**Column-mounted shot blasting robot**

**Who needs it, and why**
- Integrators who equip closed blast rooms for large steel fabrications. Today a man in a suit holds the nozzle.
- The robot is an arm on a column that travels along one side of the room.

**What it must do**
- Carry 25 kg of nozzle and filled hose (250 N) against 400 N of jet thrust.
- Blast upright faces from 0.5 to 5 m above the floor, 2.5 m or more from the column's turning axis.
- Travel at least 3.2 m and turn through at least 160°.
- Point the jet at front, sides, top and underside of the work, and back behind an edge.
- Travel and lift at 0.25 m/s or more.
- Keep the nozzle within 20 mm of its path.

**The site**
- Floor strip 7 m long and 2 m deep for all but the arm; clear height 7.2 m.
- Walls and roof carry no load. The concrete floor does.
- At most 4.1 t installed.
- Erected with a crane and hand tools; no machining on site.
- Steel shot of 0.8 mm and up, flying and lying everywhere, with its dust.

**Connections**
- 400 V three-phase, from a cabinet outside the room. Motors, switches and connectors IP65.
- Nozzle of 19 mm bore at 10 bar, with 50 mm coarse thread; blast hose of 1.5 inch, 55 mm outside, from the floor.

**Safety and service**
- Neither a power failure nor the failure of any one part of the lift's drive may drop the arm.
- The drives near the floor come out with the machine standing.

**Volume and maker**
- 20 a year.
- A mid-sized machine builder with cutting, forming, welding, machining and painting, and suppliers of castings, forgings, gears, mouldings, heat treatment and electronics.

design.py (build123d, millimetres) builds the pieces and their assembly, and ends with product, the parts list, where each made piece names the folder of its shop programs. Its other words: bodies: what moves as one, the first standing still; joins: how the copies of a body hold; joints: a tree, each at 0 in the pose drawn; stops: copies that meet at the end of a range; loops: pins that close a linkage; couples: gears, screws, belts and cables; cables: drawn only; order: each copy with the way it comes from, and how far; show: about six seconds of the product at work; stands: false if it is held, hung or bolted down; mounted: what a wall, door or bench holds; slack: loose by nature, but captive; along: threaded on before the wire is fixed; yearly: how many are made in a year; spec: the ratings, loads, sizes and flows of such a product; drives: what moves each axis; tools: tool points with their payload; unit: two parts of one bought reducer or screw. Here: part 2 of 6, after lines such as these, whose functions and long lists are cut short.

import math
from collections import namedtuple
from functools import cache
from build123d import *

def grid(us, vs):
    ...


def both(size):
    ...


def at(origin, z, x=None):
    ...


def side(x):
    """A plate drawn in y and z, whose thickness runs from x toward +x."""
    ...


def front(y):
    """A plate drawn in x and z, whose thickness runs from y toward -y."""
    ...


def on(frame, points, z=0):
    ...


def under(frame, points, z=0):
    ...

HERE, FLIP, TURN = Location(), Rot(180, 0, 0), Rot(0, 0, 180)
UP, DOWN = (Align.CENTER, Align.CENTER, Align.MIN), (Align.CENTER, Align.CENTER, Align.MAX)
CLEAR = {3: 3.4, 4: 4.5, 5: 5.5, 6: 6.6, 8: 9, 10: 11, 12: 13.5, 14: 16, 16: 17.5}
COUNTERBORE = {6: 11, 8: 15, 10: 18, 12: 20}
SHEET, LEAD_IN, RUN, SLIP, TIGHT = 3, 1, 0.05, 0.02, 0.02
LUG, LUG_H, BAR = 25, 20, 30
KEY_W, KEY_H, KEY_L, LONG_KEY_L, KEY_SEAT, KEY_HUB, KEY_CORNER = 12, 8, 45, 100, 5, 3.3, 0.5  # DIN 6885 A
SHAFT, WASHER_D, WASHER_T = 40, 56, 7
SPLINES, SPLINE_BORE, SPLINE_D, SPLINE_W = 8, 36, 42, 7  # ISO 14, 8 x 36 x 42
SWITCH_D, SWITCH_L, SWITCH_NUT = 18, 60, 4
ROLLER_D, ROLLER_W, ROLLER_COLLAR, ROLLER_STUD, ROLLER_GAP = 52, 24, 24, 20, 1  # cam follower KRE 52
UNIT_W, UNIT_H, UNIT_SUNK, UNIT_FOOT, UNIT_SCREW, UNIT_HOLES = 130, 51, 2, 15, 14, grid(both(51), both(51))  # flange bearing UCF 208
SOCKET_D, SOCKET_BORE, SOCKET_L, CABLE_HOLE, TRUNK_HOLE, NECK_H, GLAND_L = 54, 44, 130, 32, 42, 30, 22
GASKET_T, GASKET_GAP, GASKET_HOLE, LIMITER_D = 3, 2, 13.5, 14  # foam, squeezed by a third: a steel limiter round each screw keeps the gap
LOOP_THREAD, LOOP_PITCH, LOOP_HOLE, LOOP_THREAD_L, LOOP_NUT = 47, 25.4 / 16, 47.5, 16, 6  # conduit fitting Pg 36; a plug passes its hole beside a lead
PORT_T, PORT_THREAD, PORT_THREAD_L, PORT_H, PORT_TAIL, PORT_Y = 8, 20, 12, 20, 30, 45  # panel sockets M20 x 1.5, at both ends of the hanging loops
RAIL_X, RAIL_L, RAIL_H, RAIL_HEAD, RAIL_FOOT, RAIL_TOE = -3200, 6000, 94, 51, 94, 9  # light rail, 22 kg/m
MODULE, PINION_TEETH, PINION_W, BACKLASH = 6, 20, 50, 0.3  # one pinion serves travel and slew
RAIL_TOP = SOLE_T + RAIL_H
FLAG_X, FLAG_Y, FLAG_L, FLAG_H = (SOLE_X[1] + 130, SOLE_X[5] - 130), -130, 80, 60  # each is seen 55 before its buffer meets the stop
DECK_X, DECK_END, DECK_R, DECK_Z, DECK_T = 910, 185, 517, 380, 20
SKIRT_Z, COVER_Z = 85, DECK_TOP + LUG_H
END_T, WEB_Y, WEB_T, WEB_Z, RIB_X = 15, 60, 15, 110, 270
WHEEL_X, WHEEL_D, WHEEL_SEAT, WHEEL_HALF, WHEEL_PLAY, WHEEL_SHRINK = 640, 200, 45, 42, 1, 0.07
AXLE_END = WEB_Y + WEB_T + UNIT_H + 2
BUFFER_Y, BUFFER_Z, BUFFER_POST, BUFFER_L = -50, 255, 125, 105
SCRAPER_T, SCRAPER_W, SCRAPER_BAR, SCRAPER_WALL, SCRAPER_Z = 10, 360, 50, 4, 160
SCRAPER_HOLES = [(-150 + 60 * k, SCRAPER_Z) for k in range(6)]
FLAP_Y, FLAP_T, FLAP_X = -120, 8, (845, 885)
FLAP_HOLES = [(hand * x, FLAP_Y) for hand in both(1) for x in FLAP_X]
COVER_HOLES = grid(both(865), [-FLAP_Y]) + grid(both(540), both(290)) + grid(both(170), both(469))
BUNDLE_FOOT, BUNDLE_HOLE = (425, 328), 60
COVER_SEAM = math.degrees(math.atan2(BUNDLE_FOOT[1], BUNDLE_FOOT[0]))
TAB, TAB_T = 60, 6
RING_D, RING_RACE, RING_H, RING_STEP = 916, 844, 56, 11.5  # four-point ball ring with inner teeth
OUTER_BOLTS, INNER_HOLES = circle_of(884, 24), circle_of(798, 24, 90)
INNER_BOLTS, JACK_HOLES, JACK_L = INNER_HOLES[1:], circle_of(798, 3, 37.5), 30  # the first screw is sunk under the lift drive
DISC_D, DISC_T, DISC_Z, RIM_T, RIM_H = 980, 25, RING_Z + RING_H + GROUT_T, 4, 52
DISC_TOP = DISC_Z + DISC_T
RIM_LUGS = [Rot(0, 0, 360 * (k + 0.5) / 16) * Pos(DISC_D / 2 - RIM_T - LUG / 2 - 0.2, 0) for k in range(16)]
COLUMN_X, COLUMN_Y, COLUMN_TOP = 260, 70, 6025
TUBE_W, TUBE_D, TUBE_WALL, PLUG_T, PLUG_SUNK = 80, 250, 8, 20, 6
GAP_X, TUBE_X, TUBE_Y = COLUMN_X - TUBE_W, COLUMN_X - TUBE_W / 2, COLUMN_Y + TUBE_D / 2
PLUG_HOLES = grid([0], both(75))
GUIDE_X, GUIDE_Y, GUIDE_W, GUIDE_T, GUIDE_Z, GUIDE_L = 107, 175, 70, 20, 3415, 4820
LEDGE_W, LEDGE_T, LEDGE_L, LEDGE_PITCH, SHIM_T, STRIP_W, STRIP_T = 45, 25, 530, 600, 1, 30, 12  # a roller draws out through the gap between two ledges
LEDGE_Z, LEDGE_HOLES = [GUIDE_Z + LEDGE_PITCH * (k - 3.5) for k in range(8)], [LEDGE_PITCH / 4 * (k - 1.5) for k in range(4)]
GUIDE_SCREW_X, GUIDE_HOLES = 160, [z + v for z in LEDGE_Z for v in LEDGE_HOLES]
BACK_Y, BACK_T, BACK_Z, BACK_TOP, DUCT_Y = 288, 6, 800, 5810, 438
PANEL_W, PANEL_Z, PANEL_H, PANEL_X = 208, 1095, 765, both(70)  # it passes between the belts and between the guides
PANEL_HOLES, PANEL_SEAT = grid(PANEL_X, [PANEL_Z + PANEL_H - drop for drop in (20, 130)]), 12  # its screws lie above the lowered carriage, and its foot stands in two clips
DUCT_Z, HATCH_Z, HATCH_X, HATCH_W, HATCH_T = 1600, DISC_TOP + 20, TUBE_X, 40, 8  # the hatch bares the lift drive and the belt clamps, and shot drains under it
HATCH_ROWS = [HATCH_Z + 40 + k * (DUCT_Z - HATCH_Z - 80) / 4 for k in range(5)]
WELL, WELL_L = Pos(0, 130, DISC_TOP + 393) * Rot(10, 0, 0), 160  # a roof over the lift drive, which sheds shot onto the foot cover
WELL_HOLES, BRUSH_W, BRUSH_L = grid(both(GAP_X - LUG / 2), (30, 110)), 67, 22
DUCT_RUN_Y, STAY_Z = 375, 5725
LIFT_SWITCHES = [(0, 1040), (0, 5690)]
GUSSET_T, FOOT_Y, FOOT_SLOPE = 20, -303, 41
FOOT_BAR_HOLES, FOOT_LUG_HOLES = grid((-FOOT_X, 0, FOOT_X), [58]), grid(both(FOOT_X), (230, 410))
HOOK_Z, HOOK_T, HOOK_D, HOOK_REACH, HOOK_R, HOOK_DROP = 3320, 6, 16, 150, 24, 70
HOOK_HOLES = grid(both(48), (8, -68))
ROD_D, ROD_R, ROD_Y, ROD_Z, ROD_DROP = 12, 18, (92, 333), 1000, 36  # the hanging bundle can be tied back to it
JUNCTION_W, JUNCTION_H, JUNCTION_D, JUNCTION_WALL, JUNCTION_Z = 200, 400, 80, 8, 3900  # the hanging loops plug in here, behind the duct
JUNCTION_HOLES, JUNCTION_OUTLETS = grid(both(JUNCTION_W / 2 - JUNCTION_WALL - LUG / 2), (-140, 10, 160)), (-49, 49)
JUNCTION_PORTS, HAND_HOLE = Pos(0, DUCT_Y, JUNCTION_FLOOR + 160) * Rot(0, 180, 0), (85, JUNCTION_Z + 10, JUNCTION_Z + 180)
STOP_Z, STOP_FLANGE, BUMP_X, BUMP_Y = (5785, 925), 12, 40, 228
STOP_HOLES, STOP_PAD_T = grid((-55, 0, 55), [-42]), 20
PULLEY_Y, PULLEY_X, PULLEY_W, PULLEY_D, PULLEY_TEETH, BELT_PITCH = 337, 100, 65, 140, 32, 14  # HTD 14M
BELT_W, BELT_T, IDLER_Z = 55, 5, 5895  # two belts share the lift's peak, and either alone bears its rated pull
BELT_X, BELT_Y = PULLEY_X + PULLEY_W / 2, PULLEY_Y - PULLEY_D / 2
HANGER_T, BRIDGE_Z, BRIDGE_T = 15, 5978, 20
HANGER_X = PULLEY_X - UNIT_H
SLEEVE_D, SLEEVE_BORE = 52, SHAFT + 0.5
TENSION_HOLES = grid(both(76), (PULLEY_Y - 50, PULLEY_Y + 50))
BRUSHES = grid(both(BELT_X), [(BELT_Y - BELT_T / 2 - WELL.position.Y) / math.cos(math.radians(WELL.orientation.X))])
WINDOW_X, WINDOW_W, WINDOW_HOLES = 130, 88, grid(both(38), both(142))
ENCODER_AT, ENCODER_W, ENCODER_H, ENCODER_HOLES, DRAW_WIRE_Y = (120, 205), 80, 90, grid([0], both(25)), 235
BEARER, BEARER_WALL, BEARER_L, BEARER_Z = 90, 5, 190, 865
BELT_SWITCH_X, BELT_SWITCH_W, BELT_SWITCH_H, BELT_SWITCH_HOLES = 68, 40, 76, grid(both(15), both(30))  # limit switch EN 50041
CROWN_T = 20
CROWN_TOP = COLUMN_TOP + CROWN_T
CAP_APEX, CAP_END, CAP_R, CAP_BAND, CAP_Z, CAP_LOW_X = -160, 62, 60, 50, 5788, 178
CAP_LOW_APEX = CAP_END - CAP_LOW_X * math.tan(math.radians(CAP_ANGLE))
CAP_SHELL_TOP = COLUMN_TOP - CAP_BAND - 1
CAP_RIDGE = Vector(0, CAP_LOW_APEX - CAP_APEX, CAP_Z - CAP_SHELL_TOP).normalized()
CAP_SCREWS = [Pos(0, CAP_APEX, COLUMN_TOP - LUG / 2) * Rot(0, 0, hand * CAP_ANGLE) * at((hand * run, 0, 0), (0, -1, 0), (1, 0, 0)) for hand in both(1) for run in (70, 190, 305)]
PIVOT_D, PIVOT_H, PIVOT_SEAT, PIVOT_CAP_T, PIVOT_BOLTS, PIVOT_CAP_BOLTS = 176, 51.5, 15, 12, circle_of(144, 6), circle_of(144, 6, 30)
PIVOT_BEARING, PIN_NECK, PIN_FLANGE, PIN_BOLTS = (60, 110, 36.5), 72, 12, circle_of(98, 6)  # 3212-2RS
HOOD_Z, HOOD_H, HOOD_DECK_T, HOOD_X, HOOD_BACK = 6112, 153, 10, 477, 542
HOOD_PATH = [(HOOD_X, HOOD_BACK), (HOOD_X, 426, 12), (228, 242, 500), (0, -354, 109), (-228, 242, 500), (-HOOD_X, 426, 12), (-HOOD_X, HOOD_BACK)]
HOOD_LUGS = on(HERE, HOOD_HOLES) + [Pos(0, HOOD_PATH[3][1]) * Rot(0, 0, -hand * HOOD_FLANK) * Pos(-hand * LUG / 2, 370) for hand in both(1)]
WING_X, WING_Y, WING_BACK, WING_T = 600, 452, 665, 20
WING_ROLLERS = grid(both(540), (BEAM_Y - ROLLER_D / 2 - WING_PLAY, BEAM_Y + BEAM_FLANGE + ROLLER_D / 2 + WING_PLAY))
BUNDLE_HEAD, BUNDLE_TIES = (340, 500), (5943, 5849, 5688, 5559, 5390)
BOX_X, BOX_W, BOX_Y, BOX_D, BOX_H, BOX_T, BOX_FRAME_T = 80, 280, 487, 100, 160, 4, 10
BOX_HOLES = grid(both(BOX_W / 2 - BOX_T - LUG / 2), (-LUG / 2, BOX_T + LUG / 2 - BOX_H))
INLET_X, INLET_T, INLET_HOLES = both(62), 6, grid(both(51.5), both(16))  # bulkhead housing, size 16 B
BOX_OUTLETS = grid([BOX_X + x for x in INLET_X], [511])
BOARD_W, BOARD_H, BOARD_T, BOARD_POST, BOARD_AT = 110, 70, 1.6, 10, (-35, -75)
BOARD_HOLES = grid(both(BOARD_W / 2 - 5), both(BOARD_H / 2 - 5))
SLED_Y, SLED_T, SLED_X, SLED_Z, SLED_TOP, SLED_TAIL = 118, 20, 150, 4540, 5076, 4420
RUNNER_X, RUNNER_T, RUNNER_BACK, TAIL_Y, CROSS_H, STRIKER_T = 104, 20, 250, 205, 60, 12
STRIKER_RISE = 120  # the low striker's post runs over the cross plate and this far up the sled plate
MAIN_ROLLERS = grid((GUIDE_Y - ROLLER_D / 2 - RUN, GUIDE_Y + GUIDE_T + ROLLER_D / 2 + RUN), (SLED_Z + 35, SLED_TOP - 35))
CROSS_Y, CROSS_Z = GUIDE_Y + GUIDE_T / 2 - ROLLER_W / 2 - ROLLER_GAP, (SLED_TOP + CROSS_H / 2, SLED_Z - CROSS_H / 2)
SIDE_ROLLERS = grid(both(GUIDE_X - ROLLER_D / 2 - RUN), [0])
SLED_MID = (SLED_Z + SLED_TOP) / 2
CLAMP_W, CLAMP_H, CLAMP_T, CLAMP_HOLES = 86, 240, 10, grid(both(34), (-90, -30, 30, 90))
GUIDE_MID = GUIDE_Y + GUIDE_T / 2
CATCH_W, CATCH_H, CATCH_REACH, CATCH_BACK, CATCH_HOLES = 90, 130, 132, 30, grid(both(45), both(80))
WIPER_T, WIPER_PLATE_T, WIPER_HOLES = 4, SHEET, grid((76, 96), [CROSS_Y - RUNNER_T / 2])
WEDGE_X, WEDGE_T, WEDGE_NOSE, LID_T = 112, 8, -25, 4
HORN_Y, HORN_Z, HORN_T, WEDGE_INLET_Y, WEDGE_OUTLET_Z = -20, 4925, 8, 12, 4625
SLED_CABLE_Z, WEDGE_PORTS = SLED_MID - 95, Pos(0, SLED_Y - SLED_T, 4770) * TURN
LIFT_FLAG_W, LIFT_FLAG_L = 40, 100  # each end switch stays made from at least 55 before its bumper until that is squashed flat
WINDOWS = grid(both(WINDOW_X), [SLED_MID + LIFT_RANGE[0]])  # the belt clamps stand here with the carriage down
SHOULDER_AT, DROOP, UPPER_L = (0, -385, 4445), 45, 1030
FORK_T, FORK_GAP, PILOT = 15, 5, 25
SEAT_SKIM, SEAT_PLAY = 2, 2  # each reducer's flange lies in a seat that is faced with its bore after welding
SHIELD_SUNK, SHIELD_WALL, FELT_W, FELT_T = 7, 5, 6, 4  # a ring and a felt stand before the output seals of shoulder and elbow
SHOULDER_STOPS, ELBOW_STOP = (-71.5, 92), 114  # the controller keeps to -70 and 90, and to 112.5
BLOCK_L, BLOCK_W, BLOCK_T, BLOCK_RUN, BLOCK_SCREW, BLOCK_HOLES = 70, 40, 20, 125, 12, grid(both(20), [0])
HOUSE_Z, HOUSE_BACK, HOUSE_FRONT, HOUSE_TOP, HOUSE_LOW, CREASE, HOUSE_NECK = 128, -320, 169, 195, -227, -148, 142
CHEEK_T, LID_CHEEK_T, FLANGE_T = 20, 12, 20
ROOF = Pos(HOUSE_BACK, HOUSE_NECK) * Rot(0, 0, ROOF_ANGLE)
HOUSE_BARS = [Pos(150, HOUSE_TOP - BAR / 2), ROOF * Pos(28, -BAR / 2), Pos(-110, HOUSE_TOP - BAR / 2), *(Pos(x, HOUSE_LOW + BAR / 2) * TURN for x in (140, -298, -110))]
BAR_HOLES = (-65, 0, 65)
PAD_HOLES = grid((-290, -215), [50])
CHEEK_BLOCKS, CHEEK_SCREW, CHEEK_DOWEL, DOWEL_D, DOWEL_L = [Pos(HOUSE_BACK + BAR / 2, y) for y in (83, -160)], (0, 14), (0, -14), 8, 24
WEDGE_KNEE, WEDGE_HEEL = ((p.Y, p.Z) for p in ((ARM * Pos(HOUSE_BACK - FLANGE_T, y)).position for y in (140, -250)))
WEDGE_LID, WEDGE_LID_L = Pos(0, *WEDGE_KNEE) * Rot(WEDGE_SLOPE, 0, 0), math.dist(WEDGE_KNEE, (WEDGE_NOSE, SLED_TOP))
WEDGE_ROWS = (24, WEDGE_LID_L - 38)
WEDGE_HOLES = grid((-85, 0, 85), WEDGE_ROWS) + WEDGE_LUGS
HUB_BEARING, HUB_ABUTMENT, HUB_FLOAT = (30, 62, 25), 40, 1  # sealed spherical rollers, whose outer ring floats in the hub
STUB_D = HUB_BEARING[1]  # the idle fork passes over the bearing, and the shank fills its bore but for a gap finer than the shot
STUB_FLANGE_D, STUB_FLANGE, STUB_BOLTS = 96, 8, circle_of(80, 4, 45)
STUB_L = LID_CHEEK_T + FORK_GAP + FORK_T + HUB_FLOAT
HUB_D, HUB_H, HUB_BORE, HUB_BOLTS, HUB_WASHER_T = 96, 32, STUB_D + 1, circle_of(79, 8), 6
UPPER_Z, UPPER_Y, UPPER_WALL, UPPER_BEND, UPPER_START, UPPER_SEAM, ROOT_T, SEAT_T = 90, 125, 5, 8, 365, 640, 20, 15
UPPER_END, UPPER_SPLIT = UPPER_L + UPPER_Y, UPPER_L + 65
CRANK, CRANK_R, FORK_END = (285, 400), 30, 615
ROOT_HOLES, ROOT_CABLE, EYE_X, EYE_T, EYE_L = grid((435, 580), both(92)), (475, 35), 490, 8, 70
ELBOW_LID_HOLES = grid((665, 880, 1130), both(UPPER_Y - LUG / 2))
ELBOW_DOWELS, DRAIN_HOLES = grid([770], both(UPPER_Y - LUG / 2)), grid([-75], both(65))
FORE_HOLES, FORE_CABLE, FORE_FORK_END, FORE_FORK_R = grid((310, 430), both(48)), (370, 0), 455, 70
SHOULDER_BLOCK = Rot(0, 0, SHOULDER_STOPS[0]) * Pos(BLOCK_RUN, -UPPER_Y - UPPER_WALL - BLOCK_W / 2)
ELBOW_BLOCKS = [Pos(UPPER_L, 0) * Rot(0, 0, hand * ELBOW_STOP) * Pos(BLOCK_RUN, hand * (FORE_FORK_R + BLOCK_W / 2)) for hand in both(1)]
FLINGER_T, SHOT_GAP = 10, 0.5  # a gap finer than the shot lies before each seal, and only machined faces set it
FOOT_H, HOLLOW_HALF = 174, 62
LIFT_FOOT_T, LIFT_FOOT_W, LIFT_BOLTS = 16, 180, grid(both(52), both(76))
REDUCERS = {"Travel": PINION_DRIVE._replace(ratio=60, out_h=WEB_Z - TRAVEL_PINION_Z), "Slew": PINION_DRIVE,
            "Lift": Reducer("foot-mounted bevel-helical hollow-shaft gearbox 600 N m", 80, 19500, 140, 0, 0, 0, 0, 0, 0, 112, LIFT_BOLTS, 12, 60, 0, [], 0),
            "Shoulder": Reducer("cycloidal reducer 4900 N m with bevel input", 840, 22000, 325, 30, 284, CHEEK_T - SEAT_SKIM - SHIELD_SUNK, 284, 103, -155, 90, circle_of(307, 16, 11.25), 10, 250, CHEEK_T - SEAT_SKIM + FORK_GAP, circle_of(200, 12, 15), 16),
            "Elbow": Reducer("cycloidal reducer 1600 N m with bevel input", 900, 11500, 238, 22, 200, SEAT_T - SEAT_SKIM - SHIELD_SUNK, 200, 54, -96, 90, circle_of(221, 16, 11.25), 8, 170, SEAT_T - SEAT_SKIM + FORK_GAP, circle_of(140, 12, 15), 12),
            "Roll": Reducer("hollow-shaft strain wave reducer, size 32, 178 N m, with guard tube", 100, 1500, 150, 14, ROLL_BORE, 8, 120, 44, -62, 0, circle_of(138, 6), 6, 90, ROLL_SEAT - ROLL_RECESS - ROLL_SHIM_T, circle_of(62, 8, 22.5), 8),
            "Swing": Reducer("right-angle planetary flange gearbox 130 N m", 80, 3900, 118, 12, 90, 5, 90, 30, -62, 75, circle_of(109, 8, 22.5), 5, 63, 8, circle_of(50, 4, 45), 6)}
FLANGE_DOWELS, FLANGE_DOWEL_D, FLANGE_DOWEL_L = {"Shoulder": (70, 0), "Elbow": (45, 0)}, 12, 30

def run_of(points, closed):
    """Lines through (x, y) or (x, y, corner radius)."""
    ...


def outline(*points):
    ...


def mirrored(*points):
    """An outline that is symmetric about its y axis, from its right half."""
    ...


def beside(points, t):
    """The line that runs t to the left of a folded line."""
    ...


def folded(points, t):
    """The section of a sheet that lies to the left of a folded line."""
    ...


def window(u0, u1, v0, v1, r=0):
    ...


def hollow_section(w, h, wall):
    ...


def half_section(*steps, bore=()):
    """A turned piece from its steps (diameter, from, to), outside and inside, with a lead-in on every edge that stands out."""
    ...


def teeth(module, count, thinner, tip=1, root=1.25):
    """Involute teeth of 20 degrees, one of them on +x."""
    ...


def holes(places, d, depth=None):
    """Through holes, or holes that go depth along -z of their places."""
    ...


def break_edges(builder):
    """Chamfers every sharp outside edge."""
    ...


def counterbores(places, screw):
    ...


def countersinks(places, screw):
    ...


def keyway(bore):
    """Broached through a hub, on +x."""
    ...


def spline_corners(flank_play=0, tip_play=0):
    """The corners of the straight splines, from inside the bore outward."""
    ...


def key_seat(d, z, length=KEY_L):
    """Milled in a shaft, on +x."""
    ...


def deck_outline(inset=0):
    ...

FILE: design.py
def deck_cover(turn):
    """One of two halves, which part at the bundle and slide out from under the disc."""
    with BuildPart() as cover:
        with BuildSketch():
            add(deck_outline(1))
            Circle(RING_D / 2 + 7, mode=Mode.SUBTRACT)
            add(window(-2 * DECK_X, 2 * DECK_X, 0.5, 2 * DECK_X), rotation=COVER_SEAM + turn, mode=Mode.INTERSECT)
        extrude(amount=SHEET)
        break_edges(cover)
        holes(COVER_HOLES + FLAP_HOLES, CLEAR[8])
        holes([BUNDLE_FOOT], BUNDLE_HOLE)
    return cover.part


def make_front_deck_cover():
    return deck_cover(180)


def make_rear_deck_cover():
    return deck_cover(0)


def make_end_flap():
    with BuildPart() as flap:
        with BuildSketch():
            add(folded([(820, 0), (950, 0, 10), (1030, -62)], FLAP_T))
        extrude(amount=30, both=True)
        holes([at((x, FLAP_T, 0), (0, 1, 0)) for x in FLAP_X], CLEAR[8], FLAP_T)
    return flap.part


def make_buffer_post():
    with BuildPart() as post:
        revolve(half_section((60, 0, BUFFER_POST - 10), (80, BUFFER_POST - 10, BUFFER_POST)))
        holes([(0, 0, BUFFER_POST)], 12, 30)
    return post.part


def make_scraper():
    with BuildPart() as blade:
        with BuildSketch():
            add(mirrored((0, RAIL_TOP + 0.5), (RAIL_HEAD / 2 + 1, RAIL_TOP + 0.5, 6), (RAIL_HEAD / 2 + 1, SKIRT_Z), (70, SKIRT_Z), (SCRAPER_W / 2, SCRAPER_Z - 30), (SCRAPER_W / 2, SCRAPER_Z + 25)))
        extrude(amount=SCRAPER_T)
        holes(SCRAPER_HOLES, 10.5)
    return blade.part


def make_scraper_bar():
    with BuildPart() as bar:
        with BuildSketch():
            add(hollow_section(SCRAPER_BAR, SCRAPER_BAR, SCRAPER_WALL))
        extrude(amount=SCRAPER_W / 2, both=True)
        mouths = [at((SCRAPER_BAR / 2, 0, y), (1, 0, 0)) for y, _ in SCRAPER_HOLES]
        holes(mouths, CLEAR[8])
        holes(mouths, COUNTERBORE[8], SCRAPER_WALL)
        holes([at((0, -SCRAPER_BAR / 2, y), (0, -1, 0)) for y, _ in SCRAPER_HOLES], COUNTERBORE[8], SCRAPER_WALL)
        break_edges(bar)
    return bar.part


def make_switch_tab():
    with BuildPart() as tab:
        with BuildSketch():
            add(window(-TAB / 2, TAB / 2, FLAG_Y - 25, -WEB_Y - WEB_T))
        extrude(amount=TAB_T)
        holes([(0, FLAG_Y)], SWITCH_D)
    return tab.part


def make_wheel():
    tread = RAIL_HEAD / 2 + WHEEL_PLAY
    with BuildPart() as wheel:
        revolve(half_section((WHEEL_D + 30, -WHEEL_HALF, -tread), (WHEEL_D, -tread, tread), (WHEEL_D + 30, tread, WHEEL_HALF), bore=[(WHEEL_SEAT, -WHEEL_HALF, WHEEL_HALF)]))
        keyway(WHEEL_SEAT)
    return wheel.part


def make_axle():
    with BuildPart() as shaft:
        revolve(half_section((SHAFT - SLIP, -AXLE_END, -WHEEL_HALF - 10), (54, -WHEEL_HALF - 10, -WHEEL_HALF), (WHEEL_SEAT + WHEEL_SHRINK, -WHEEL_HALF, WHEEL_HALF), (SHAFT - SLIP, WHEEL_HALF, AXLE_END)))
        key_seat(WHEEL_SEAT, 0)
    return shaft.part


def make_pinion():
    with BuildPart() as pinion:
        with BuildSketch():
            add(teeth(MODULE, PINION_TEETH, BACKLASH))
        extrude(amount=PINION_W)
        revolve(half_section((MODULE * (PINION_TEETH + 3), 0, PINION_W), bore=[(SPLINE_BORE, 0, PINION_W)]), mode=Mode.INTERSECT)
        extrude(outline(*spline_corners()), amount=PINION_W, dir=(0, 0, 1), mode=Mode.SUBTRACT)
    return pinion.part


# ---- Column

def make_disc():
    with BuildPart() as disc:
        Cylinder(DISC_D / 2 - RIM_T - SHOT_GAP, DISC_T, align=UP)
        break_edges(disc)
        holes(RIM_LUGS, CLEAR[8])
        holes([(0, 0)], TRUNK_HOLE)
        holes(INNER_BOLTS, CLEAR[16])
        countersinks([(*INNER_HOLES[0], DISC_T)], 16)
        holes(JACK_HOLES, 12)
        holes([(v, PULLEY_Y + u) for u, v in LIFT_BOLTS], 12)
    return disc.part


def make_disc_rim():
    with BuildPart() as rim:
        Cylinder(DISC_D / 2, RIM_H, align=DOWN)
        Hole(DISC_D / 2 - RIM_T)
        break_edges(rim)
    return rim.part


def make_column_beam():
    with BuildPart() as beam:
        with BuildSketch(Plane.XY.offset(DISC_TOP)):
            add(hollow_section(TUBE_W, TUBE_D, TUBE_WALL))
        extrude(amount=COLUMN_TOP - DISC_TOP)
        holes(on(side(TUBE_W / 2) * Pos(0, HOOK_Z), HOOK_HOLES), 8, TUBE_WALL)
    return beam.part


def make_beam_plug():
    with BuildPart() as plug:
        with BuildSketch():
            RectangleRounded(TUBE_W - 2 * TUBE_WALL, TUBE_D - 2 * TUBE_WALL, TUBE_WALL)
        extrude(amount=PLUG_T)
        holes(PLUG_HOLES, 16)
    return plug.part


def guide_bar(inner, outer, t, hole):
    """One of the lengths that hold a guide, with z = 0 at its back and x = 0 on its screws."""
    with BuildPart() as bar:
        with BuildSketch():
            add(window(inner - GUIDE_SCREW_X, outer - GUIDE_SCREW_X, -LEDGE_L / 2, LEDGE_L / 2))
        extrude(amount=t)
        holes(grid([0], LEDGE_HOLES), hole)
    return bar.part


def make_ledge():
    return guide_bar(GAP_X - LEDGE_W, GAP_X, LEDGE_T, 12)


def make_guide_shim():  # chosen in thickness to a stretched wire, as the column fits no mill
    return guide_bar(GAP_X - LEDGE_W, GUIDE_X + GUIDE_W, SHIM_T, CLEAR[12])


def make_guide_strip():  # in lengths like the ledges, so that the rollers come out
    return guide_bar(GUIDE_SCREW_X - STRIP_W / 2, GUIDE_SCREW_X + STRIP_W / 2, STRIP_T, CLEAR[12])


def make_column_back():
    with BuildPart() as back:
        with BuildSketch():
            add(window(-GAP_X, GAP_X, BACK_Z, BACK_TOP))
            add(window(-50, 50, PANEL_Z + 40, PANEL_Z + PANEL_H - 40, 15), mode=Mode.SUBTRACT)
            with Locations(*WINDOWS):
                RectangleRounded(WINDOW_W, CLAMP_H + 20, 4, mode=Mode.SUBTRACT)
        extrude(amount=BACK_T)
        holes(PANEL_HOLES + [(x + u, z + v) for x, z in WINDOWS for u, v in WINDOW_HOLES], 6)
        holes([(x, z + hand * v) for z, hand in zip(STOP_Z, both(1)) for x, v in STOP_HOLES], CLEAR[10])
        holes(LIFT_SWITCHES, SWITCH_D)
    return back.part


def make_window_cover():
    with BuildPart() as cover:
        with BuildSketch():
            RectangleRounded(WINDOW_W + 10, CLAMP_H + 68, 4)
        extrude(amount=SHEET)
        holes(WINDOW_HOLES, CLEAR[6])
    return cover.part


def make_duct():
    x, y = GAP_X - SHEET, DUCT_Y - SHEET
    with BuildPart() as duct:
        with BuildSketch(Plane.XY.offset(DUCT_Z)):
            add(folded([(-x, BACK_Y + BACK_T), (-x, y, 20), (x, y, 20), (x, BACK_Y + BACK_T)], SHEET))
        extrude(amount=COLUMN_TOP - DUCT_Z)
        with BuildSketch(Plane.XZ.offset(-y)):
            add(window(-HAND_HOLE[0], *HAND_HOLE, 15))
        extrude(amount=-SHEET, mode=Mode.SUBTRACT)
        break_edges(duct)
    return duct.part


def make_junction_wall():
    with BuildPart() as wall:
        with BuildSketch():
            add(hollow_section(JUNCTION_W, JUNCTION_H, JUNCTION_WALL))
        extrude(amount=JUNCTION_D)
        holes([at((x, -JUNCTION_H / 2, PORT_Y), (0, -1, 0)) for x in JUNCTION_OUTLETS], LOOP_HOLE, JUNCTION_WALL)
    return wall.part


def make_junction_lid():
    with BuildPart() as lid:
        with BuildSketch():
            RectangleRounded(JUNCTION_W, JUNCTION_H, 2 * JUNCTION_WALL)
        extrude(amount=SHEET)
        break_edges(lid)
        holes(JUNCTION_HOLES, CLEAR[8])
    return lid.part


def make_switch_bearer():  # carries the two belt switches, behind the hatch
    with BuildPart() as bearer:
        with BuildSketch():
            add(hollow_section(BEARER, BEARER, BEARER_WALL))
        extrude(amount=BEARER_L / 2, both=True)
        holes([at((BEARER / 2, v, x + u), (1, 0, 0)) for x in both(BELT_SWITCH_X) for u, v in BELT_SWITCH_HOLES], 5, BEARER_WALL)
    return bearer.part


def make_hatch_strip():
    with BuildPart() as strip:
        with BuildSketch():
            add(window(-HATCH_W / 2, HATCH_W / 2, HATCH_Z, DUCT_Z))
        extrude(amount=HATCH_T)
        holes(grid([0], HATCH_ROWS), 6)
    return strip.part


def make_hatch():
    x, y, edge, seat = GAP_X - SHEET, DUCT_Y - SHEET, HATCH_X + HATCH_W / 2, COLUMN_Y + TUBE_D + HATCH_T
    with BuildPart() as hatch:
        with BuildSketch(Plane.XY.offset(HATCH_Z)):
            add(folded([(-edge, seat), (-x, seat, 2 * SHEET), (-x, y, 20), (x, y, 20), (x, seat, 2 * SHEET), (edge, seat)], SHEET))
        extrude(amount=DUCT_Z - HATCH_Z - SHOT_GAP)
        break_edges(hatch)
        holes(on(front(seat), grid(both(HATCH_X), HATCH_ROWS)), CLEAR[6], SHEET)
    return hatch.part


def make_well_roof():
    with BuildPart() as roof:
        with BuildSketch():
            add(window(SHOT_GAP - GAP_X, GAP_X - SHOT_GAP, 0, WELL_L))
            with Locations(*BRUSHES):
                RectangleRounded(BRUSH_W, BRUSH_L, 3, mode=Mode.SUBTRACT)
        extrude(amount=SHEET)
        break_edges(roof)
        holes(WELL_HOLES, CLEAR[8])
    return roof.part


def make_stop_pad():
    with BuildPart() as pad:
        with Locations((0, STOP_HOLES[0][1])):
            Box(2 * (GAP_X - SHEET - 1), 80, STOP_PAD_T, align=UP)
        holes(STOP_HOLES, 10)
    return pad.part


def make_cable_stay():
    with BuildPart() as stay:
        with BuildSketch():
            add(mirrored((TAB / 2, BACK_Y + BACK_T + STOP_PAD_T), (TAB / 2, DUCT_RUN_Y + TAB / 2, 10)))
        extrude(amount=TAB_T)
        holes([(0, DUCT_RUN_Y)], TRUNK_HOLE)
    return stay.part


def make_gusset():
    slope = math.tan(math.radians(FOOT_SLOPE))
    with BuildPart() as gusset:
        with BuildSketch():
            Polygon((FOOT_Y + 8, 0), (COLUMN_Y, 0), (COLUMN_Y, (COLUMN_Y - FOOT_Y) * slope), (FOOT_Y + 8, 8 * slope), align=None)
        extrude(amount=GUSSET_T)
    return gusset.part


def cross_bar(size, length, across, ends=()):
    """A square bar along z with M8 holes across it, and M12 holes in the ends named."""
    with BuildPart() as bar:
        Box(size, size, length)
        if across:
            holes([at((0, 0, z), (0, 1, 0)) for z in across], 8)
        if ends:
            holes([at((0, 0, end * length / 2), (0, 0, end)) for end in ends], 12, 24)
    return bar.part


def make_foot_bar():
    return cross_bar(LUG, 2 * (COLUMN_X - GUSSET_T), [x for x, _ in FOOT_BAR_HOLES])


def make_foot_cover():
    with BuildPart() as cover:
        with BuildSketch():
            add(mirrored((COLUMN_X, 4, 4), (COLUMN_X, 460, 4), (GAP_X - 8, 460), (GAP_X - 8, 590, 4)))
        extrude(amount=SHEET)
        break_edges(cover)
        holes(FOOT_BAR_HOLES + FOOT_LUG_HOLES, CLEAR[8])
    return cover.part


def make_low_panel():
    with BuildPart() as panel:
        with BuildSketch():
            add(window(-PANEL_W / 2, PANEL_W / 2, PANEL_Z, PANEL_Z + PANEL_H, 4))
        extrude(amount=SHEET)
        holes(PANEL_HOLES, CLEAR[6])
    return panel.part


def make_panel_clip():
    slot_y, face = BACK_Y - SHEET - 0.5, BACK_Y - SHEET - 7
    with BuildPart() as clip:
        with BuildSketch():
            add(outline((BACK_Y, -20), (BACK_Y, 0), (slot_y, 0), (slot_y, PANEL_SEAT - 3), (slot_y - 2, PANEL_SEAT), (face, PANEL_SEAT), (face, -20, 4)))
        extrude(amount=TAB_T / 2, both=True)
    return clip.part


def make_hook_plate():
    with BuildPart() as plate:
        with BuildSketch():
            add(window(-65, 65, -85, 25, 14))
        extrude(amount=HOOK_T)
        holes(HOOK_HOLES, CLEAR[8])
    return plate.part


def make_hook():
    with BuildPart() as hook:
        with BuildLine():
            FilletPolyline((0, 0, 0), (0, 0, HOOK_REACH), (0, -HOOK_DROP, HOOK_REACH), radius=HOOK_R)
        with BuildSketch():
            Circle(HOOK_D / 2)
        sweep()
    return hook.part


def make_tie_rod():
    with BuildPart() as rod:
        with BuildLine():
            FilletPolyline((0, 0, 0), (0, 0, ROD_Y[1] - ROD_Y[0]), (0, -ROD_DROP, ROD_Y[1] - ROD_Y[0]), radius=ROD_R)
        with BuildSketch():
            Circle(ROD_D / 2)
        sweep()
    return rod.part


def make_stop_bracket():
    with BuildPart() as bracket:
        with BuildSketch(Plane.YZ):
            add(folded([(BUMP_Y - 26, 0), (BACK_Y - STOP_FLANGE, 0, 22), (BACK_Y - STOP_FLANGE, -72)], STOP_FLANGE))
        extrude(amount=78, both=True)
        holes(on(front(BACK_Y - STOP_FLANGE), STOP_HOLES), CLEAR[10], STOP_FLANGE)
        holes(grid(both(BUMP_X), [BUMP_Y]), 10)
    return bracket.part


def make_pulley_shaft():
    end = PULLEY_X + PULLEY_W - 0.5
    with BuildPart() as shaft:
        revolve(half_section((SHAFT - SLIP, -end, end)))
        key_seat(SHAFT, 0, length=LONG_KEY_L)
        for z in both(BELT_X):
            key_seat(SHAFT, z)
        holes([at((0, 0, z), (0, 0, z)) for z in both(end)], 8, 16)
    return shaft.part


def make_pulley_sleeve():
    with BuildPart() as sleeve:
        revolve(half_section((SLEEVE_D, HOLLOW_HALF, PULLEY_X), bore=[(SLEEVE_BORE, HOLLOW_HALF, PULLEY_X)]))
    return sleeve.part


def make_idler_sleeve():
    """Stands between the two inner rings, so that the end screws clamp the idlers without loading the balls. It is faced to their measured gap."""
    end = HANGER_X + UNIT_SUNK
    with BuildPart() as sleeve:
        revolve(half_section((SLEEVE_D, -end, end), bore=[(SLEEVE_BORE, -end, end)]))
    return sleeve.part


def make_idler_hanger():
    with BuildPart() as hanger:
        with BuildSketch():
            add(mirrored((68, -68, 10), (68, BRIDGE_Z - IDLER_Z)))
        extrude(amount=HANGER_T)
        holes([(0, 0)], SLEEVE_D + 6)
        holes(UNIT_HOLES, UNIT_SCREW)
    return hanger.part


def make_idler_bridge():
    with BuildPart() as bridge:
        with BuildSketch():
            add(window(-97, 97, PULLEY_Y - 75, PULLEY_Y + 75, 10))
        extrude(amount=BRIDGE_T)
        holes(TENSION_HOLES, 12)
    return bridge.part


def make_crown():
    edge, back = COLUMN_X + 6, COLUMN_Y + TUBE_D + 6
    with BuildPart() as crown:
        with BuildSketch():
            add(mirrored((0, CAP_APEX - 8, CAP_R + 6), (edge, CAP_END - 3), (edge, back, 10), (GAP_X + 4, back), (GAP_X + 4, DUCT_Y + 2, 26)))
        extrude(amount=CROWN_T)
        break_edges(crown)
        holes([(0, 0)], 80)
        holes(PIVOT_BOLTS, CLEAR[10])
        holes([(x, TUBE_Y + v) for x in both(TUBE_X) for _, v in PLUG_HOLES], CLEAR[16])
        holes(TENSION_HOLES, CLEAR[12])
        holes(on(Pos(*ENCODER_AT), ENCODER_HOLES), CLEAR[6])
    return crown.part


def make_cap_band():
    with BuildPart() as band:
        with BuildSketch(Plane.XY.offset(COLUMN_TOP - CAP_BAND)):
            add(folded([(-COLUMN_X, CAP_END), (0, CAP_APEX, CAP_R), (COLUMN_X, CAP_END)], SHEET))
        extrude(amount=CAP_BAND - 0.5)
        break_edges(band)
        holes(CAP_SCREWS, CLEAR[8], SHEET)
    return band.part


def cap_skin():
    """The outer face of the cap's tapered part: a V with a round nose, whose ridge leans forward."""
    across = Plane(Vector(0, CAP_APEX, CAP_SHELL_TOP) - CAP_RIDGE * 100, x_dir=(1, 0, 0), z_dir=CAP_RIDGE)
    end = across.to_local_coords(Vector(COLUMN_X, CAP_END, CAP_SHELL_TOP))
    trough = Shell.extrude(across * Wire(run_of([(-end.X, end.Y), (0, 0, CAP_R), (end.X, end.Y)], False)), CAP_RIDGE * 400)
    taper = Solid.extrude(Plane.XZ.offset(200) * mirrored((CAP_LOW_X, CAP_Z), (COLUMN_X - 1, CAP_SHELL_TOP)), (0, 400, 0))
    return Shell([face for piece in trough.faces() for face in (piece & taper).faces()])


def make_cap_shell():
    skin = cap_skin()
    flank = skin.faces().sort_by(Axis.X)[0]
    with BuildPart() as shell:
        add(Solid.thicken(skin, math.copysign(SHEET, flank.normal_at().Y)))
        break_edges(shell)
    return shell.part


def make_cap_floor():
    with BuildPart() as floor:
        with BuildSketch():
            add(mirrored((0, CAP_LOW_APEX, CAP_R), (CAP_LOW_X, CAP_END), (CAP_LOW_X, SLED_Y)))
        extrude(amount=SHEET)
        break_edges(floor)
    return floor.part

def make_pivot_housing():
    with BuildPart() as housing:
        revolve(half_section((PIVOT_D, 0, PIVOT_H), bore=[(98, 0, PIVOT_SEAT), (PIVOT_BEARING[1], PIVOT_SEAT, PIVOT_H)]))
        holes(under(HERE, PIVOT_BOLTS), 10, 20)
        holes(on(HERE, PIVOT_CAP_BOLTS, PIVOT_H), 6, 16)
    return housing.part


def make_pivot_cap():
    with BuildPart() as cap:
        Cylinder(PIVOT_D / 2, PIVOT_CAP_T, align=UP)
        Hole(100 / 2)
        countersinks(on(HERE, PIVOT_CAP_BOLTS, PIVOT_CAP_T), 6)
    return cap.part


# ---- Top carriage

def make_pivot_pin():
    shoulder = CROWN_TOP + PIVOT_SEAT + PIVOT_BEARING[2] - HOOD_Z - HOOD_DECK_T
    tip = shoulder - PIVOT_BEARING[2] - 2
    with BuildPart() as pin:
        revolve(half_section((PIVOT_BEARING[0] + TIGHT, tip, shoulder), (PIN_NECK, shoulder, 0), (120, 0, PIN_FLANGE), bore=[(TRUNK_HOLE, tip, PIN_FLANGE)]))
        holes(PIN_BOLTS, CLEAR[8])
    return pin.part


def make_hood_deck():
    with BuildPart() as deck:
        with BuildSketch():
            add(outline(*HOOD_PATH))
        extrude(amount=HOOD_DECK_T)
        holes([(0, 0)], PIN_NECK + 0.4)
        holes(PIN_BOLTS, 8)
        holes([BUNDLE_HEAD], BUNDLE_HOLE)
        holes(BOX_OUTLETS, TRUNK_HOLE)
    return deck.part


def make_hood_wall():
    with BuildPart() as wall:
        with BuildSketch():
            add(folded(HOOD_PATH, SHEET))
        extrude(amount=HOOD_H)
        break_edges(wall)
    return wall.part


def make_hood_back():
    with BuildPart() as back:
        Box(2 * (HOOD_X + SHEET), HOOD_H, SHEET, align=(Align.CENTER, Align.MIN, Align.MIN))
        break_edges(back)
    return back.part


def make_hood_lid():
    with BuildPart() as lid:
        with BuildSketch():
            add(outline(*beside(HOOD_PATH, -1)))
        extrude(amount=SHEET)
        break_edges(lid)
        holes(HOOD_LUGS, CLEAR[8])
    return lid.part


def make_wing():
    with BuildPart() as wing:
        with BuildSketch():
            add(mirrored((HOOD_X, WING_Y), (WING_X, WING_Y + 38, 10), (WING_X, WING_BACK, 10)))
        extrude(amount=WING_T)
        break_edges(wing)
        holes(WING_ROLLERS, ROLLER_COLLAR)
        holes([BUNDLE_HEAD], BUNDLE_HOLE)
        holes(BOX_OUTLETS, TRUNK_HOLE)
    return wing.part


def make_keeper():  # stands behind the beam's flange, and holds the column if a roller fails
    with BuildPart() as keeper:
        Box(60, 20, 45, align=(Align.CENTER, Align.MIN, Align.MIN))
    return keeper.part


def make_bundle_bracket():
    with BuildPart() as bracket:
        with BuildSketch():
            add(folded([(-75, 0), (-75, -110, 60), (-35, -190, 60), (-35, -380, 60), (-55, -440)], 34))
        extrude(amount=12)
        holes(grid([-18], (-240, -300, -350)), 12)  # for cable ties
        break_edges(bracket)
    return bracket.part


def make_box_wall():
    x, z = BOX_W / 2 - BOX_T, BOX_T - BOX_H
    with BuildPart() as wall:
        with BuildSketch():
            add(folded([(x, 0), (x, z, 4), (-x, z, 4), (-x, 0)], BOX_T))
        extrude(amount=BOX_D)
        for inlet in INLET_X:
            place = at((inlet, -BOX_H, BOX_D / 2), (0, -1, 0), (1, 0, 0))
            extrude(window(-41, 41, -17.5, 17.5, 3).moved(place), amount=-BOX_T, mode=Mode.SUBTRACT)
            holes(on(place, INLET_HOLES), 4, BOX_T)
    return wall.part


def box_face(points, d):
    with BuildPart() as face:
        with BuildSketch():
            add(mirrored((BOX_W / 2, -BOX_H, 4 + BOX_T), (BOX_W / 2, 0)))
        extrude(amount=SHEET)
        holes(points, d)
    return face.part


def make_box_front():
    return box_face([(BOARD_AT[0] + u, BOARD_AT[1] + v) for u, v in BOARD_HOLES], 3)


def make_box_lid():
    return box_face(BOX_HOLES, CLEAR[8])


def box_ring(inset, t, d):
    edge = BOX_W / 2 - BOX_T - LUG
    with BuildPart() as frame:
        with BuildSketch():
            add(mirrored((BOX_W / 2 - inset, inset - BOX_H, 4 + BOX_T - inset), (BOX_W / 2 - inset, 0)))
            add(window(-edge, edge, BOX_T + LUG - BOX_H, -LUG, 6), mode=Mode.SUBTRACT)
        extrude(amount=t)
        holes(BOX_HOLES, d)
    return frame.part


def make_box_frame():
    return box_ring(BOX_T, BOX_FRAME_T, 8)


def make_box_gasket():
    return box_ring(0, GASKET_T, GASKET_HOLE)


def make_switch_board():
    with BuildPart() as board:
        Box(BOARD_W, BOARD_H, BOARD_T, align=UP)
        holes(BOARD_HOLES, 3.2)
    return board.part


# ---- Lifting carriage

def make_sled_plate():
    with BuildPart() as plate:
        with BuildSketch():
            add(window(-SLED_X, SLED_X, SLED_Z, SLED_TOP, 8))
        extrude(amount=SLED_T)
        break_edges(plate)
        holes([(0, SLED_CABLE_Z)], CABLE_HOLE)
    return plate.part


def make_runner():
    with BuildPart() as runner:
        with BuildSketch():
            add(window(SLED_Y, RUNNER_BACK, SLED_Z, SLED_TOP))
            with Locations((GUIDE_MID, SLED_MID)):
                RectangleRounded(CATCH_W + 1, CATCH_H + 1, 8, mode=Mode.SUBTRACT)
        extrude(amount=RUNNER_T)
        holes(MAIN_ROLLERS, ROLLER_COLLAR)
        holes(on(Pos(GUIDE_MID, SLED_MID), CATCH_HOLES), CLEAR[12])
    return runner.part


def make_cross_plate():
    with BuildPart() as plate:
        Box(2 * RUNNER_X, CROSS_H, RUNNER_T, align=UP)
        holes(SIDE_ROLLERS, ROLLER_COLLAR)
        holes([at((hand * x, CROSS_H / 2, RUNNER_T / 2), (0, 1, 0)) for hand in both(1) for x, _ in WIPER_HOLES], 6, 11)
    return plate.part


def wiper_sheet(t, gap):
    """Roofs the rollers, and stands this gap off three faces of the guide."""
    inner, edge, near, far = WIPER_HOLES[0][0] - 10, GAP_X - LEDGE_W - 2, SLED_Y + 3, RUNNER_BACK - 1
    notch = [(edge, GUIDE_Y - gap), (GUIDE_X - gap, GUIDE_Y - gap), (GUIDE_X - gap, GUIDE_Y + GUIDE_T + gap), (edge, GUIDE_Y + GUIDE_T + gap)]
    with BuildPart() as sheet:
        with BuildSketch():
            add(outline((inner, near, 4), (edge, near, 4), *notch, (edge, far, 4), (inner + 15, far, 4), (inner + 15, GUIDE_Y + 15), (inner, GUIDE_Y)))
        extrude(amount=t / 2, both=True)
        holes(WIPER_HOLES, CLEAR[6])
        holes([(ENCODER_AT[0], DRAW_WIRE_Y)], 4)  # takes the nipple of the draw wire
    return sheet.part


def make_wiper():
    return wiper_sheet(WIPER_T, -0.2)


def make_wiper_plate():
    return wiper_sheet(WIPER_PLATE_T, 1.5)


def make_striker():
    with BuildPart() as striker:
        Box(2 * (RUNNER_X - RUNNER_T), RUNNER_BACK - TAIL_Y, STRIKER_T, align=(Align.CENTER, Align.MIN, Align.MIN))
    return striker.part


def make_striker_post():
    with BuildPart() as post:
        with BuildSketch():
            Polygon((CROSS_Y, SLED_Z), (CROSS_Y, SLED_Z - CROSS_H), (TAIL_Y, SLED_TAIL + STRIKER_T), (RUNNER_BACK - STRIKER_T, SLED_TAIL + STRIKER_T), (RUNNER_BACK - STRIKER_T, SLED_Z),
                    (SLED_Y, SLED_Z + STRIKER_RISE), (SLED_Y, SLED_Z), align=None)
        extrude(amount=STRIKER_T / 2, both=True)
    return post.part


def make_lift_flag():
    with BuildPart() as flag:
        Box(LIFT_FLAG_W, LIFT_FLAG_L, STRIKER_T, align=(Align.CENTER, Align.MIN, Align.MIN))
    return flag.part


def make_belt_anchor():
    with BuildPart() as anchor:
        Box(CLAMP_W, CLAMP_H, BELT_Y - BELT_T - RUNNER_BACK, align=UP)
        holes(CLAMP_HOLES, 8)
    return anchor.part


def make_wedge_side():
    with BuildPart() as cheek:
        with BuildSketch():
            Polygon((SLED_Y - SLED_T, SLED_TOP), (WEDGE_NOSE, SLED_TOP), WEDGE_KNEE, WEDGE_HEEL, (SLED_Y - SLED_T, SLED_Z + 10), align=None)
        extrude(amount=WEDGE_T)
        holes([(WEDGE_INLET_Y, HORN_Z)], LOOP_HOLE)
        holes([(WEDGE_INLET_Y, WEDGE_OUTLET_Z)], SOCKET_BORE)
    return cheek.part


def make_wedge_roof():
    with BuildPart() as roof:
        with BuildSketch():
            add(window(-WEDGE_X, WEDGE_X, WEDGE_NOSE, SLED_Y))
        extrude(amount=LID_T)
    return roof.part


def make_wedge_floor():
    with BuildPart() as floor:
        with BuildSketch():
            add(window(WEDGE_T - WEDGE_X, WEDGE_X - WEDGE_T, 2, math.dist(WEDGE_HEEL, (SLED_Y - SLED_T, SLED_Z + 10)) - 1))
        extrude(amount=LID_T)
    return floor.part


def make_wedge_bar():
    return cross_bar(LUG, 2 * (WEDGE_X - WEDGE_T), sorted({x for x, y in WEDGE_HOLES if y in WEDGE_ROWS}))


def make_wedge_lid():
    with BuildPart() as lid:
        with BuildSketch():
            add(window(-WEDGE_X, WEDGE_X, 2, WEDGE_LID_L - 1, 4))
        extrude(amount=LID_T)
        break_edges(lid)
        holes(WEDGE_HOLES, CLEAR[8])
    return lid.part


def make_horn():
    with BuildPart() as horn:
        with BuildSketch():
            add(folded([(WEDGE_X, -26), (176, -26, 56), (236, 46, 34), (284, 0, 40), (284, -58)], 52))
            add(outline((330, -58), (348, -58, 3), (348, -20, 3), (330, -20)))
        extrude(amount=HORN_T / 2, both=True)
        holes(grid((298, 322), [-44]), 8.5)  # for the conduit's tie
    return horn.part


def make_guard():
    with BuildPart() as guard:
        with BuildSketch():
            add(outline((WEDGE_X, 4540), (SLED_X + 5, 4495), (COLUMN_X + 2, 4495, 5), (COLUMN_X + 2, 4975, 5), (WEDGE_X, 4975)))
        extrude(amount=SHEET)
        break_edges(guard)
        holes(grid((150, 245), (4710, 4860)), 9)
    return guard.part


def make_shoulder_flange():
    with BuildPart() as flange:
        with BuildSketch():
            add(window(-260, 160, -SLED_X, SLED_X, 15))
            add(window(-125, 55, -100, 100, 25), mode=Mode.SUBTRACT)  # the motor draws back through it
        extrude(amount=FLANGE_T)
        break_edges(flange)
    return flange.part


def cheek_outline():
    return outline((HOUSE_BACK, HOUSE_LOW), (HOUSE_FRONT, HOUSE_LOW, 8), (HOUSE_FRONT, HOUSE_TOP), (CREASE, HOUSE_TOP, 20), (HOUSE_BACK, HOUSE_NECK))


def make_drive_cheek():
    reducer = REDUCERS["Shoulder"]
    with BuildPart() as cheek:
        with BuildSketch():
            add(cheek_outline())
        extrude(amount=CHEEK_T)
        Hole(reducer.pilot / 2)
        holes([FLIP], reducer.flange + SEAT_PLAY, SEAT_SKIM)
        counterbores(on(HERE, reducer.bolts, CHEEK_T), reducer.screw)
        holes(PAD_HOLES, 10)
        holes(on(SHOULDER_BLOCK, BLOCK_HOLES), BLOCK_SCREW)
    return cheek.part


def seal_shield(axis):
    """Bonded into the reducer's bore, on its case. It stands a gap finer than the shot off the output and off the fork, and holds a felt against the dust."""
    reducer = REDUCERS[axis]
    flange, top = SHIELD_SUNK - 1, SHIELD_SUNK + FORK_GAP - SHOT_GAP
    with BuildPart() as shield:
        revolve(half_section((reducer.pilot - 2 * RUN, 0, flange), (reducer.out + 2 * SHIELD_WALL, flange, top), bore=[(reducer.out + 2 * FELT_W, 0, FELT_T), (reducer.out + 2 * SHOT_GAP, FELT_T, top)]))
    return shield.part


def make_shoulder_shield():
    return seal_shield("Shoulder")


def make_elbow_shield():
    return seal_shield("Elbow")


def make_lid_cheek():
    with BuildPart() as cheek:
        with BuildSketch():
            add(cheek_outline())
        extrude(amount=LID_CHEEK_T)
        Hole(STUB_D / 2)
        holes(STUB_BOLTS, 6)
        countersinks([place * FLIP for place in cheek_screws()], 12)
        holes([block * Pos(CHEEK_DOWEL) for block in CHEEK_BLOCKS], DOWEL_D)
        holes(PAD_HOLES, 10)
        holes(on(SHOULDER_BLOCK, BLOCK_HOLES), BLOCK_SCREW)
    return cheek.part


def cheek_screws():
    return HOUSE_BARS + [block * Pos(CHEEK_SCREW) for block in CHEEK_BLOCKS]


def make_cheek_block():  # ties the lid cheek to the shoulder flange
    with BuildPart() as block:
        Box(BAR, 56, BAR, align=UP)
        holes([CHEEK_SCREW], 12)
        holes([CHEEK_DOWEL], DOWEL_D)
    return block.part


def make_house_bar():
    offset = (CHEEK_T - LID_CHEEK_T) / 2
    return cross_bar(BAR, 2 * HOUSE_Z - CHEEK_T - LID_CHEEK_T, [z + offset for z in BAR_HOLES], ends=[-1])


def bar_screws(bars, lift=SHEET):
    return [bar * at((0, BAR / 2 + lift, z), (0, 1, 0)) for bar in bars for z in BAR_HOLES]


def make_shoulder_roof():
    start = (ROOF * Pos(2, 0)).position
    with BuildPart() as roof:
        with BuildSketch():
            add(folded([(start.X, start.Y), (CREASE, HOUSE_TOP, 20), (HOUSE_FRONT + SHEET, HOUSE_TOP)], SHEET))
        extrude(amount=HOUSE_Z, both=True)
        break_edges(roof)
        holes(bar_screws(HOUSE_BARS[:2]), CLEAR[8], SHEET)
    return roof.part


def make_shoulder_chin():
    with BuildPart() as chin:
        with BuildSketch():
            add(folded([(HOUSE_FRONT, HOUSE_TOP - 0.5), (HOUSE_FRONT, HOUSE_LOW, 8), (HOUSE_BACK + 1, HOUSE_LOW)], SHEET))
        extrude(amount=HOUSE_Z, both=True)
        break_edges(chin)
        holes(bar_screws(HOUSE_BARS[3:5]), CLEAR[8], SHEET)
    return chin.part


def make_shoulder_stop():
    """Its front end lies flat on the fork's edge; its rear end butts on the housing's flange, which takes the blow."""
    angle = math.radians(SHOULDER_STOPS[1])
    end = [((y * math.cos(angle) - UPPER_Y - UPPER_WALL) / math.sin(angle), y, 4) for y in (20, 80)]
    with BuildPart() as stop:
        with BuildSketch():
            add(outline((HOUSE_BACK, 20, 4), *end, (HOUSE_BACK, 80, 4)))
        extrude(amount=BLOCK_T)
        holes(PAD_HOLES, CLEAR[10])
    return stop.part


def make_stub_axle():
    shank, tip = STUB_L - HUB_FLOAT, STUB_L + HUB_BEARING[2] - 3
    with BuildPart() as stub:
        revolve(half_section((STUB_FLANGE_D, -STUB_FLANGE, 0), (STUB_D - SLIP, 0, shank), (HUB_ABUTMENT, shank, STUB_L), (HUB_BEARING[0] + TIGHT / 2, STUB_L, tip)))
        holes(STUB_BOLTS, CLEAR[6])
        holes([(0, 0, tip)], 12, 22)
    return stub.part


def make_fork_hub():
    with BuildPart() as hub:
        revolve(half_section((HUB_D, 0, HUB_H), bore=[(HUB_BEARING[1], 0, HUB_H)]))
        holes(HUB_BOLTS, CLEAR[6])
    return hub.part


def make_hub_washer():  # clamps the inner ring, and shuts the hub but for a gap finer than the shot
    with BuildPart() as washer:
        revolve(half_section((HUB_BEARING[0] - 2 * RUN, -2, 0), (HUB_ABUTMENT, 0, 1.5), (HUB_BEARING[1] - 0.6, 1.5, HUB_WASHER_T), bore=[(CLEAR[12], -2, HUB_WASHER_T)]))
    return washer.part


# ---- Upper arm

def shoulder_fork(driven):
    """Cranked outward from the upper arm, to straddle the wider housing."""
    wide, half, reducer = HOUSE_Z + FORK_GAP, UPPER_Y + UPPER_WALL, REDUCERS["Shoulder"]
    with BuildPart() as fork:
        with BuildSketch(Plane.XZ):
            add(folded([(-half if driven else -85, wide), (CRANK[0], wide, CRANK_R), (CRANK[1], UPPER_Z, CRANK_R + FORK_T), (FORK_END, UPPER_Z)], FORK_T))
        extrude(amount=half, both=True)
        with BuildSketch():
            root = [(-half, half, half), (-half, -half, half)] if driven else [(25, half), (-85, 45), (-85, -45), (25, -half)]
            add(outline(*root, (FORK_END, -half, 10), (FORK_END, half, 10)))
        extrude(amount=wide + FORK_T, mode=Mode.INTERSECT)
        if driven:
            holes([(0, 0)], PILOT)
            holes([FLANGE_DOWELS["Shoulder"]], FLANGE_DOWEL_D)
        break_edges(fork)
        holes(ROOT_HOLES, CLEAR[16])
        holes([(ROOT_CABLE[0], ROOT_CABLE[1] if driven else -ROOT_CABLE[1])], CABLE_HOLE)
        if driven:
            holes(reducer.out_bolts, CLEAR[reducer.out_screw])
        else:
            holes([(0, 0)], HUB_BORE)
            holes(HUB_BOLTS, 6)
    return fork.part


def make_shoulder_drive_fork():
    return shoulder_fork(True)


def make_shoulder_idle_fork():
    return shoulder_fork(False)


def make_upper_arm_wrap():
    with BuildPart() as wrap:
        with BuildSketch():
            add(folded([(UPPER_START, UPPER_Y), (UPPER_END, UPPER_Y, UPPER_BEND), (UPPER_END, -UPPER_Y, UPPER_BEND), (UPPER_SPLIT, -UPPER_Y)], UPPER_WALL))
        extrude(amount=UPPER_Z, both=True)
        break_edges(wrap)
        holes(drain_screws(), 8, UPPER_WALL)
    return wrap.part


def drain_screws():
    return on(side(UPPER_END + UPPER_WALL), DRAIN_HOLES)


def make_upper_arm_floor():
    with BuildPart() as floor:
        with BuildSketch():
            add(window(UPPER_START, UPPER_SPLIT, -UPPER_Z, UPPER_Z))
        extrude(amount=UPPER_WALL)
        break_edges(floor)
    return floor.part


def make_root_plate():
    with BuildPart() as plate:
        with BuildSketch():
            add(window(UPPER_START, UPPER_SEAM, -UPPER_Y, UPPER_Y))
        extrude(amount=ROOT_T)
        holes(ROOT_HOLES, 16)
        holes([ROOT_CABLE], 60)
    return plate.part


def make_upper_arm_back():
    with BuildPart() as back:
        Box(2 * UPPER_Y, 2 * (UPPER_Z - ROOT_T), UPPER_WALL, align=UP)
    return back.part


def elbow_outline(play=0):
    end, half = UPPER_END - play, UPPER_Y - play
    return outline((UPPER_SEAM + play, -half), (end, -half, UPPER_BEND), (end, half, UPPER_BEND), (UPPER_SEAM + play, half))


def make_elbow_seat():
    reducer = REDUCERS["Elbow"]
    with BuildPart() as seat:
        with BuildSketch():
            add(elbow_outline())
        extrude(amount=SEAT_T)
        holes([(UPPER_L, 0)], reducer.pilot)
        holes([Pos(UPPER_L, 0) * FLIP], reducer.flange + SEAT_PLAY, SEAT_SKIM)
        counterbores(on(Pos(UPPER_L, 0), reducer.bolts, SEAT_T), reducer.screw)
        holes([place for block in ELBOW_BLOCKS for place in on(block, BLOCK_HOLES)], BLOCK_SCREW)
    return seat.part


def make_elbow_lid():
    with BuildPart() as lid:
        with BuildSketch():
            add(elbow_outline(0.5))
        extrude(amount=LID_CHEEK_T)
        break_edges(lid)
        holes([(UPPER_L, 0)], STUB_D)
        holes(on(Pos(UPPER_L, 0), STUB_BOLTS), 6)
        countersinks(under(HERE, ELBOW_LID_HOLES), 8)
        holes(ELBOW_DOWELS, DOWEL_D)
    return lid.part


def make_hose_eye():
    with BuildPart() as eye:
        with BuildSketch():
            add(mirrored((12, -EYE_L - 12, 12), (12, 0)))
        extrude(amount=EYE_T / 2, both=True)
        holes([(0, -EYE_L)], CLEAR[8])
    return eye.part


# ---- Forearm

def elbow_fork(driven):
    reducer = REDUCERS["Elbow"]
    with BuildPart() as fork:
        with BuildSketch():
            add(window(0, FORE_FORK_END, -FORE_FORK_R, FORE_FORK_R))
            Circle(reducer.out / 2 + SHIELD_WALL if driven else FORE_FORK_R)
        extrude(amount=FORK_T)
        Hole((PILOT if driven else HUB_BORE) / 2)
        if driven:
            holes([FLANGE_DOWELS["Elbow"]], FLANGE_DOWEL_D)
        break_edges(fork)
        holes(FORE_HOLES, CLEAR[12])
        if driven:
            holes(reducer.out_bolts, CLEAR[reducer.out_screw])
        else:
            holes(HUB_BOLTS, 6)
            holes([FORE_CABLE], CABLE_HOLE)
    return fork.part


def make_elbow_drive_fork():
    return elbow_fork(True)
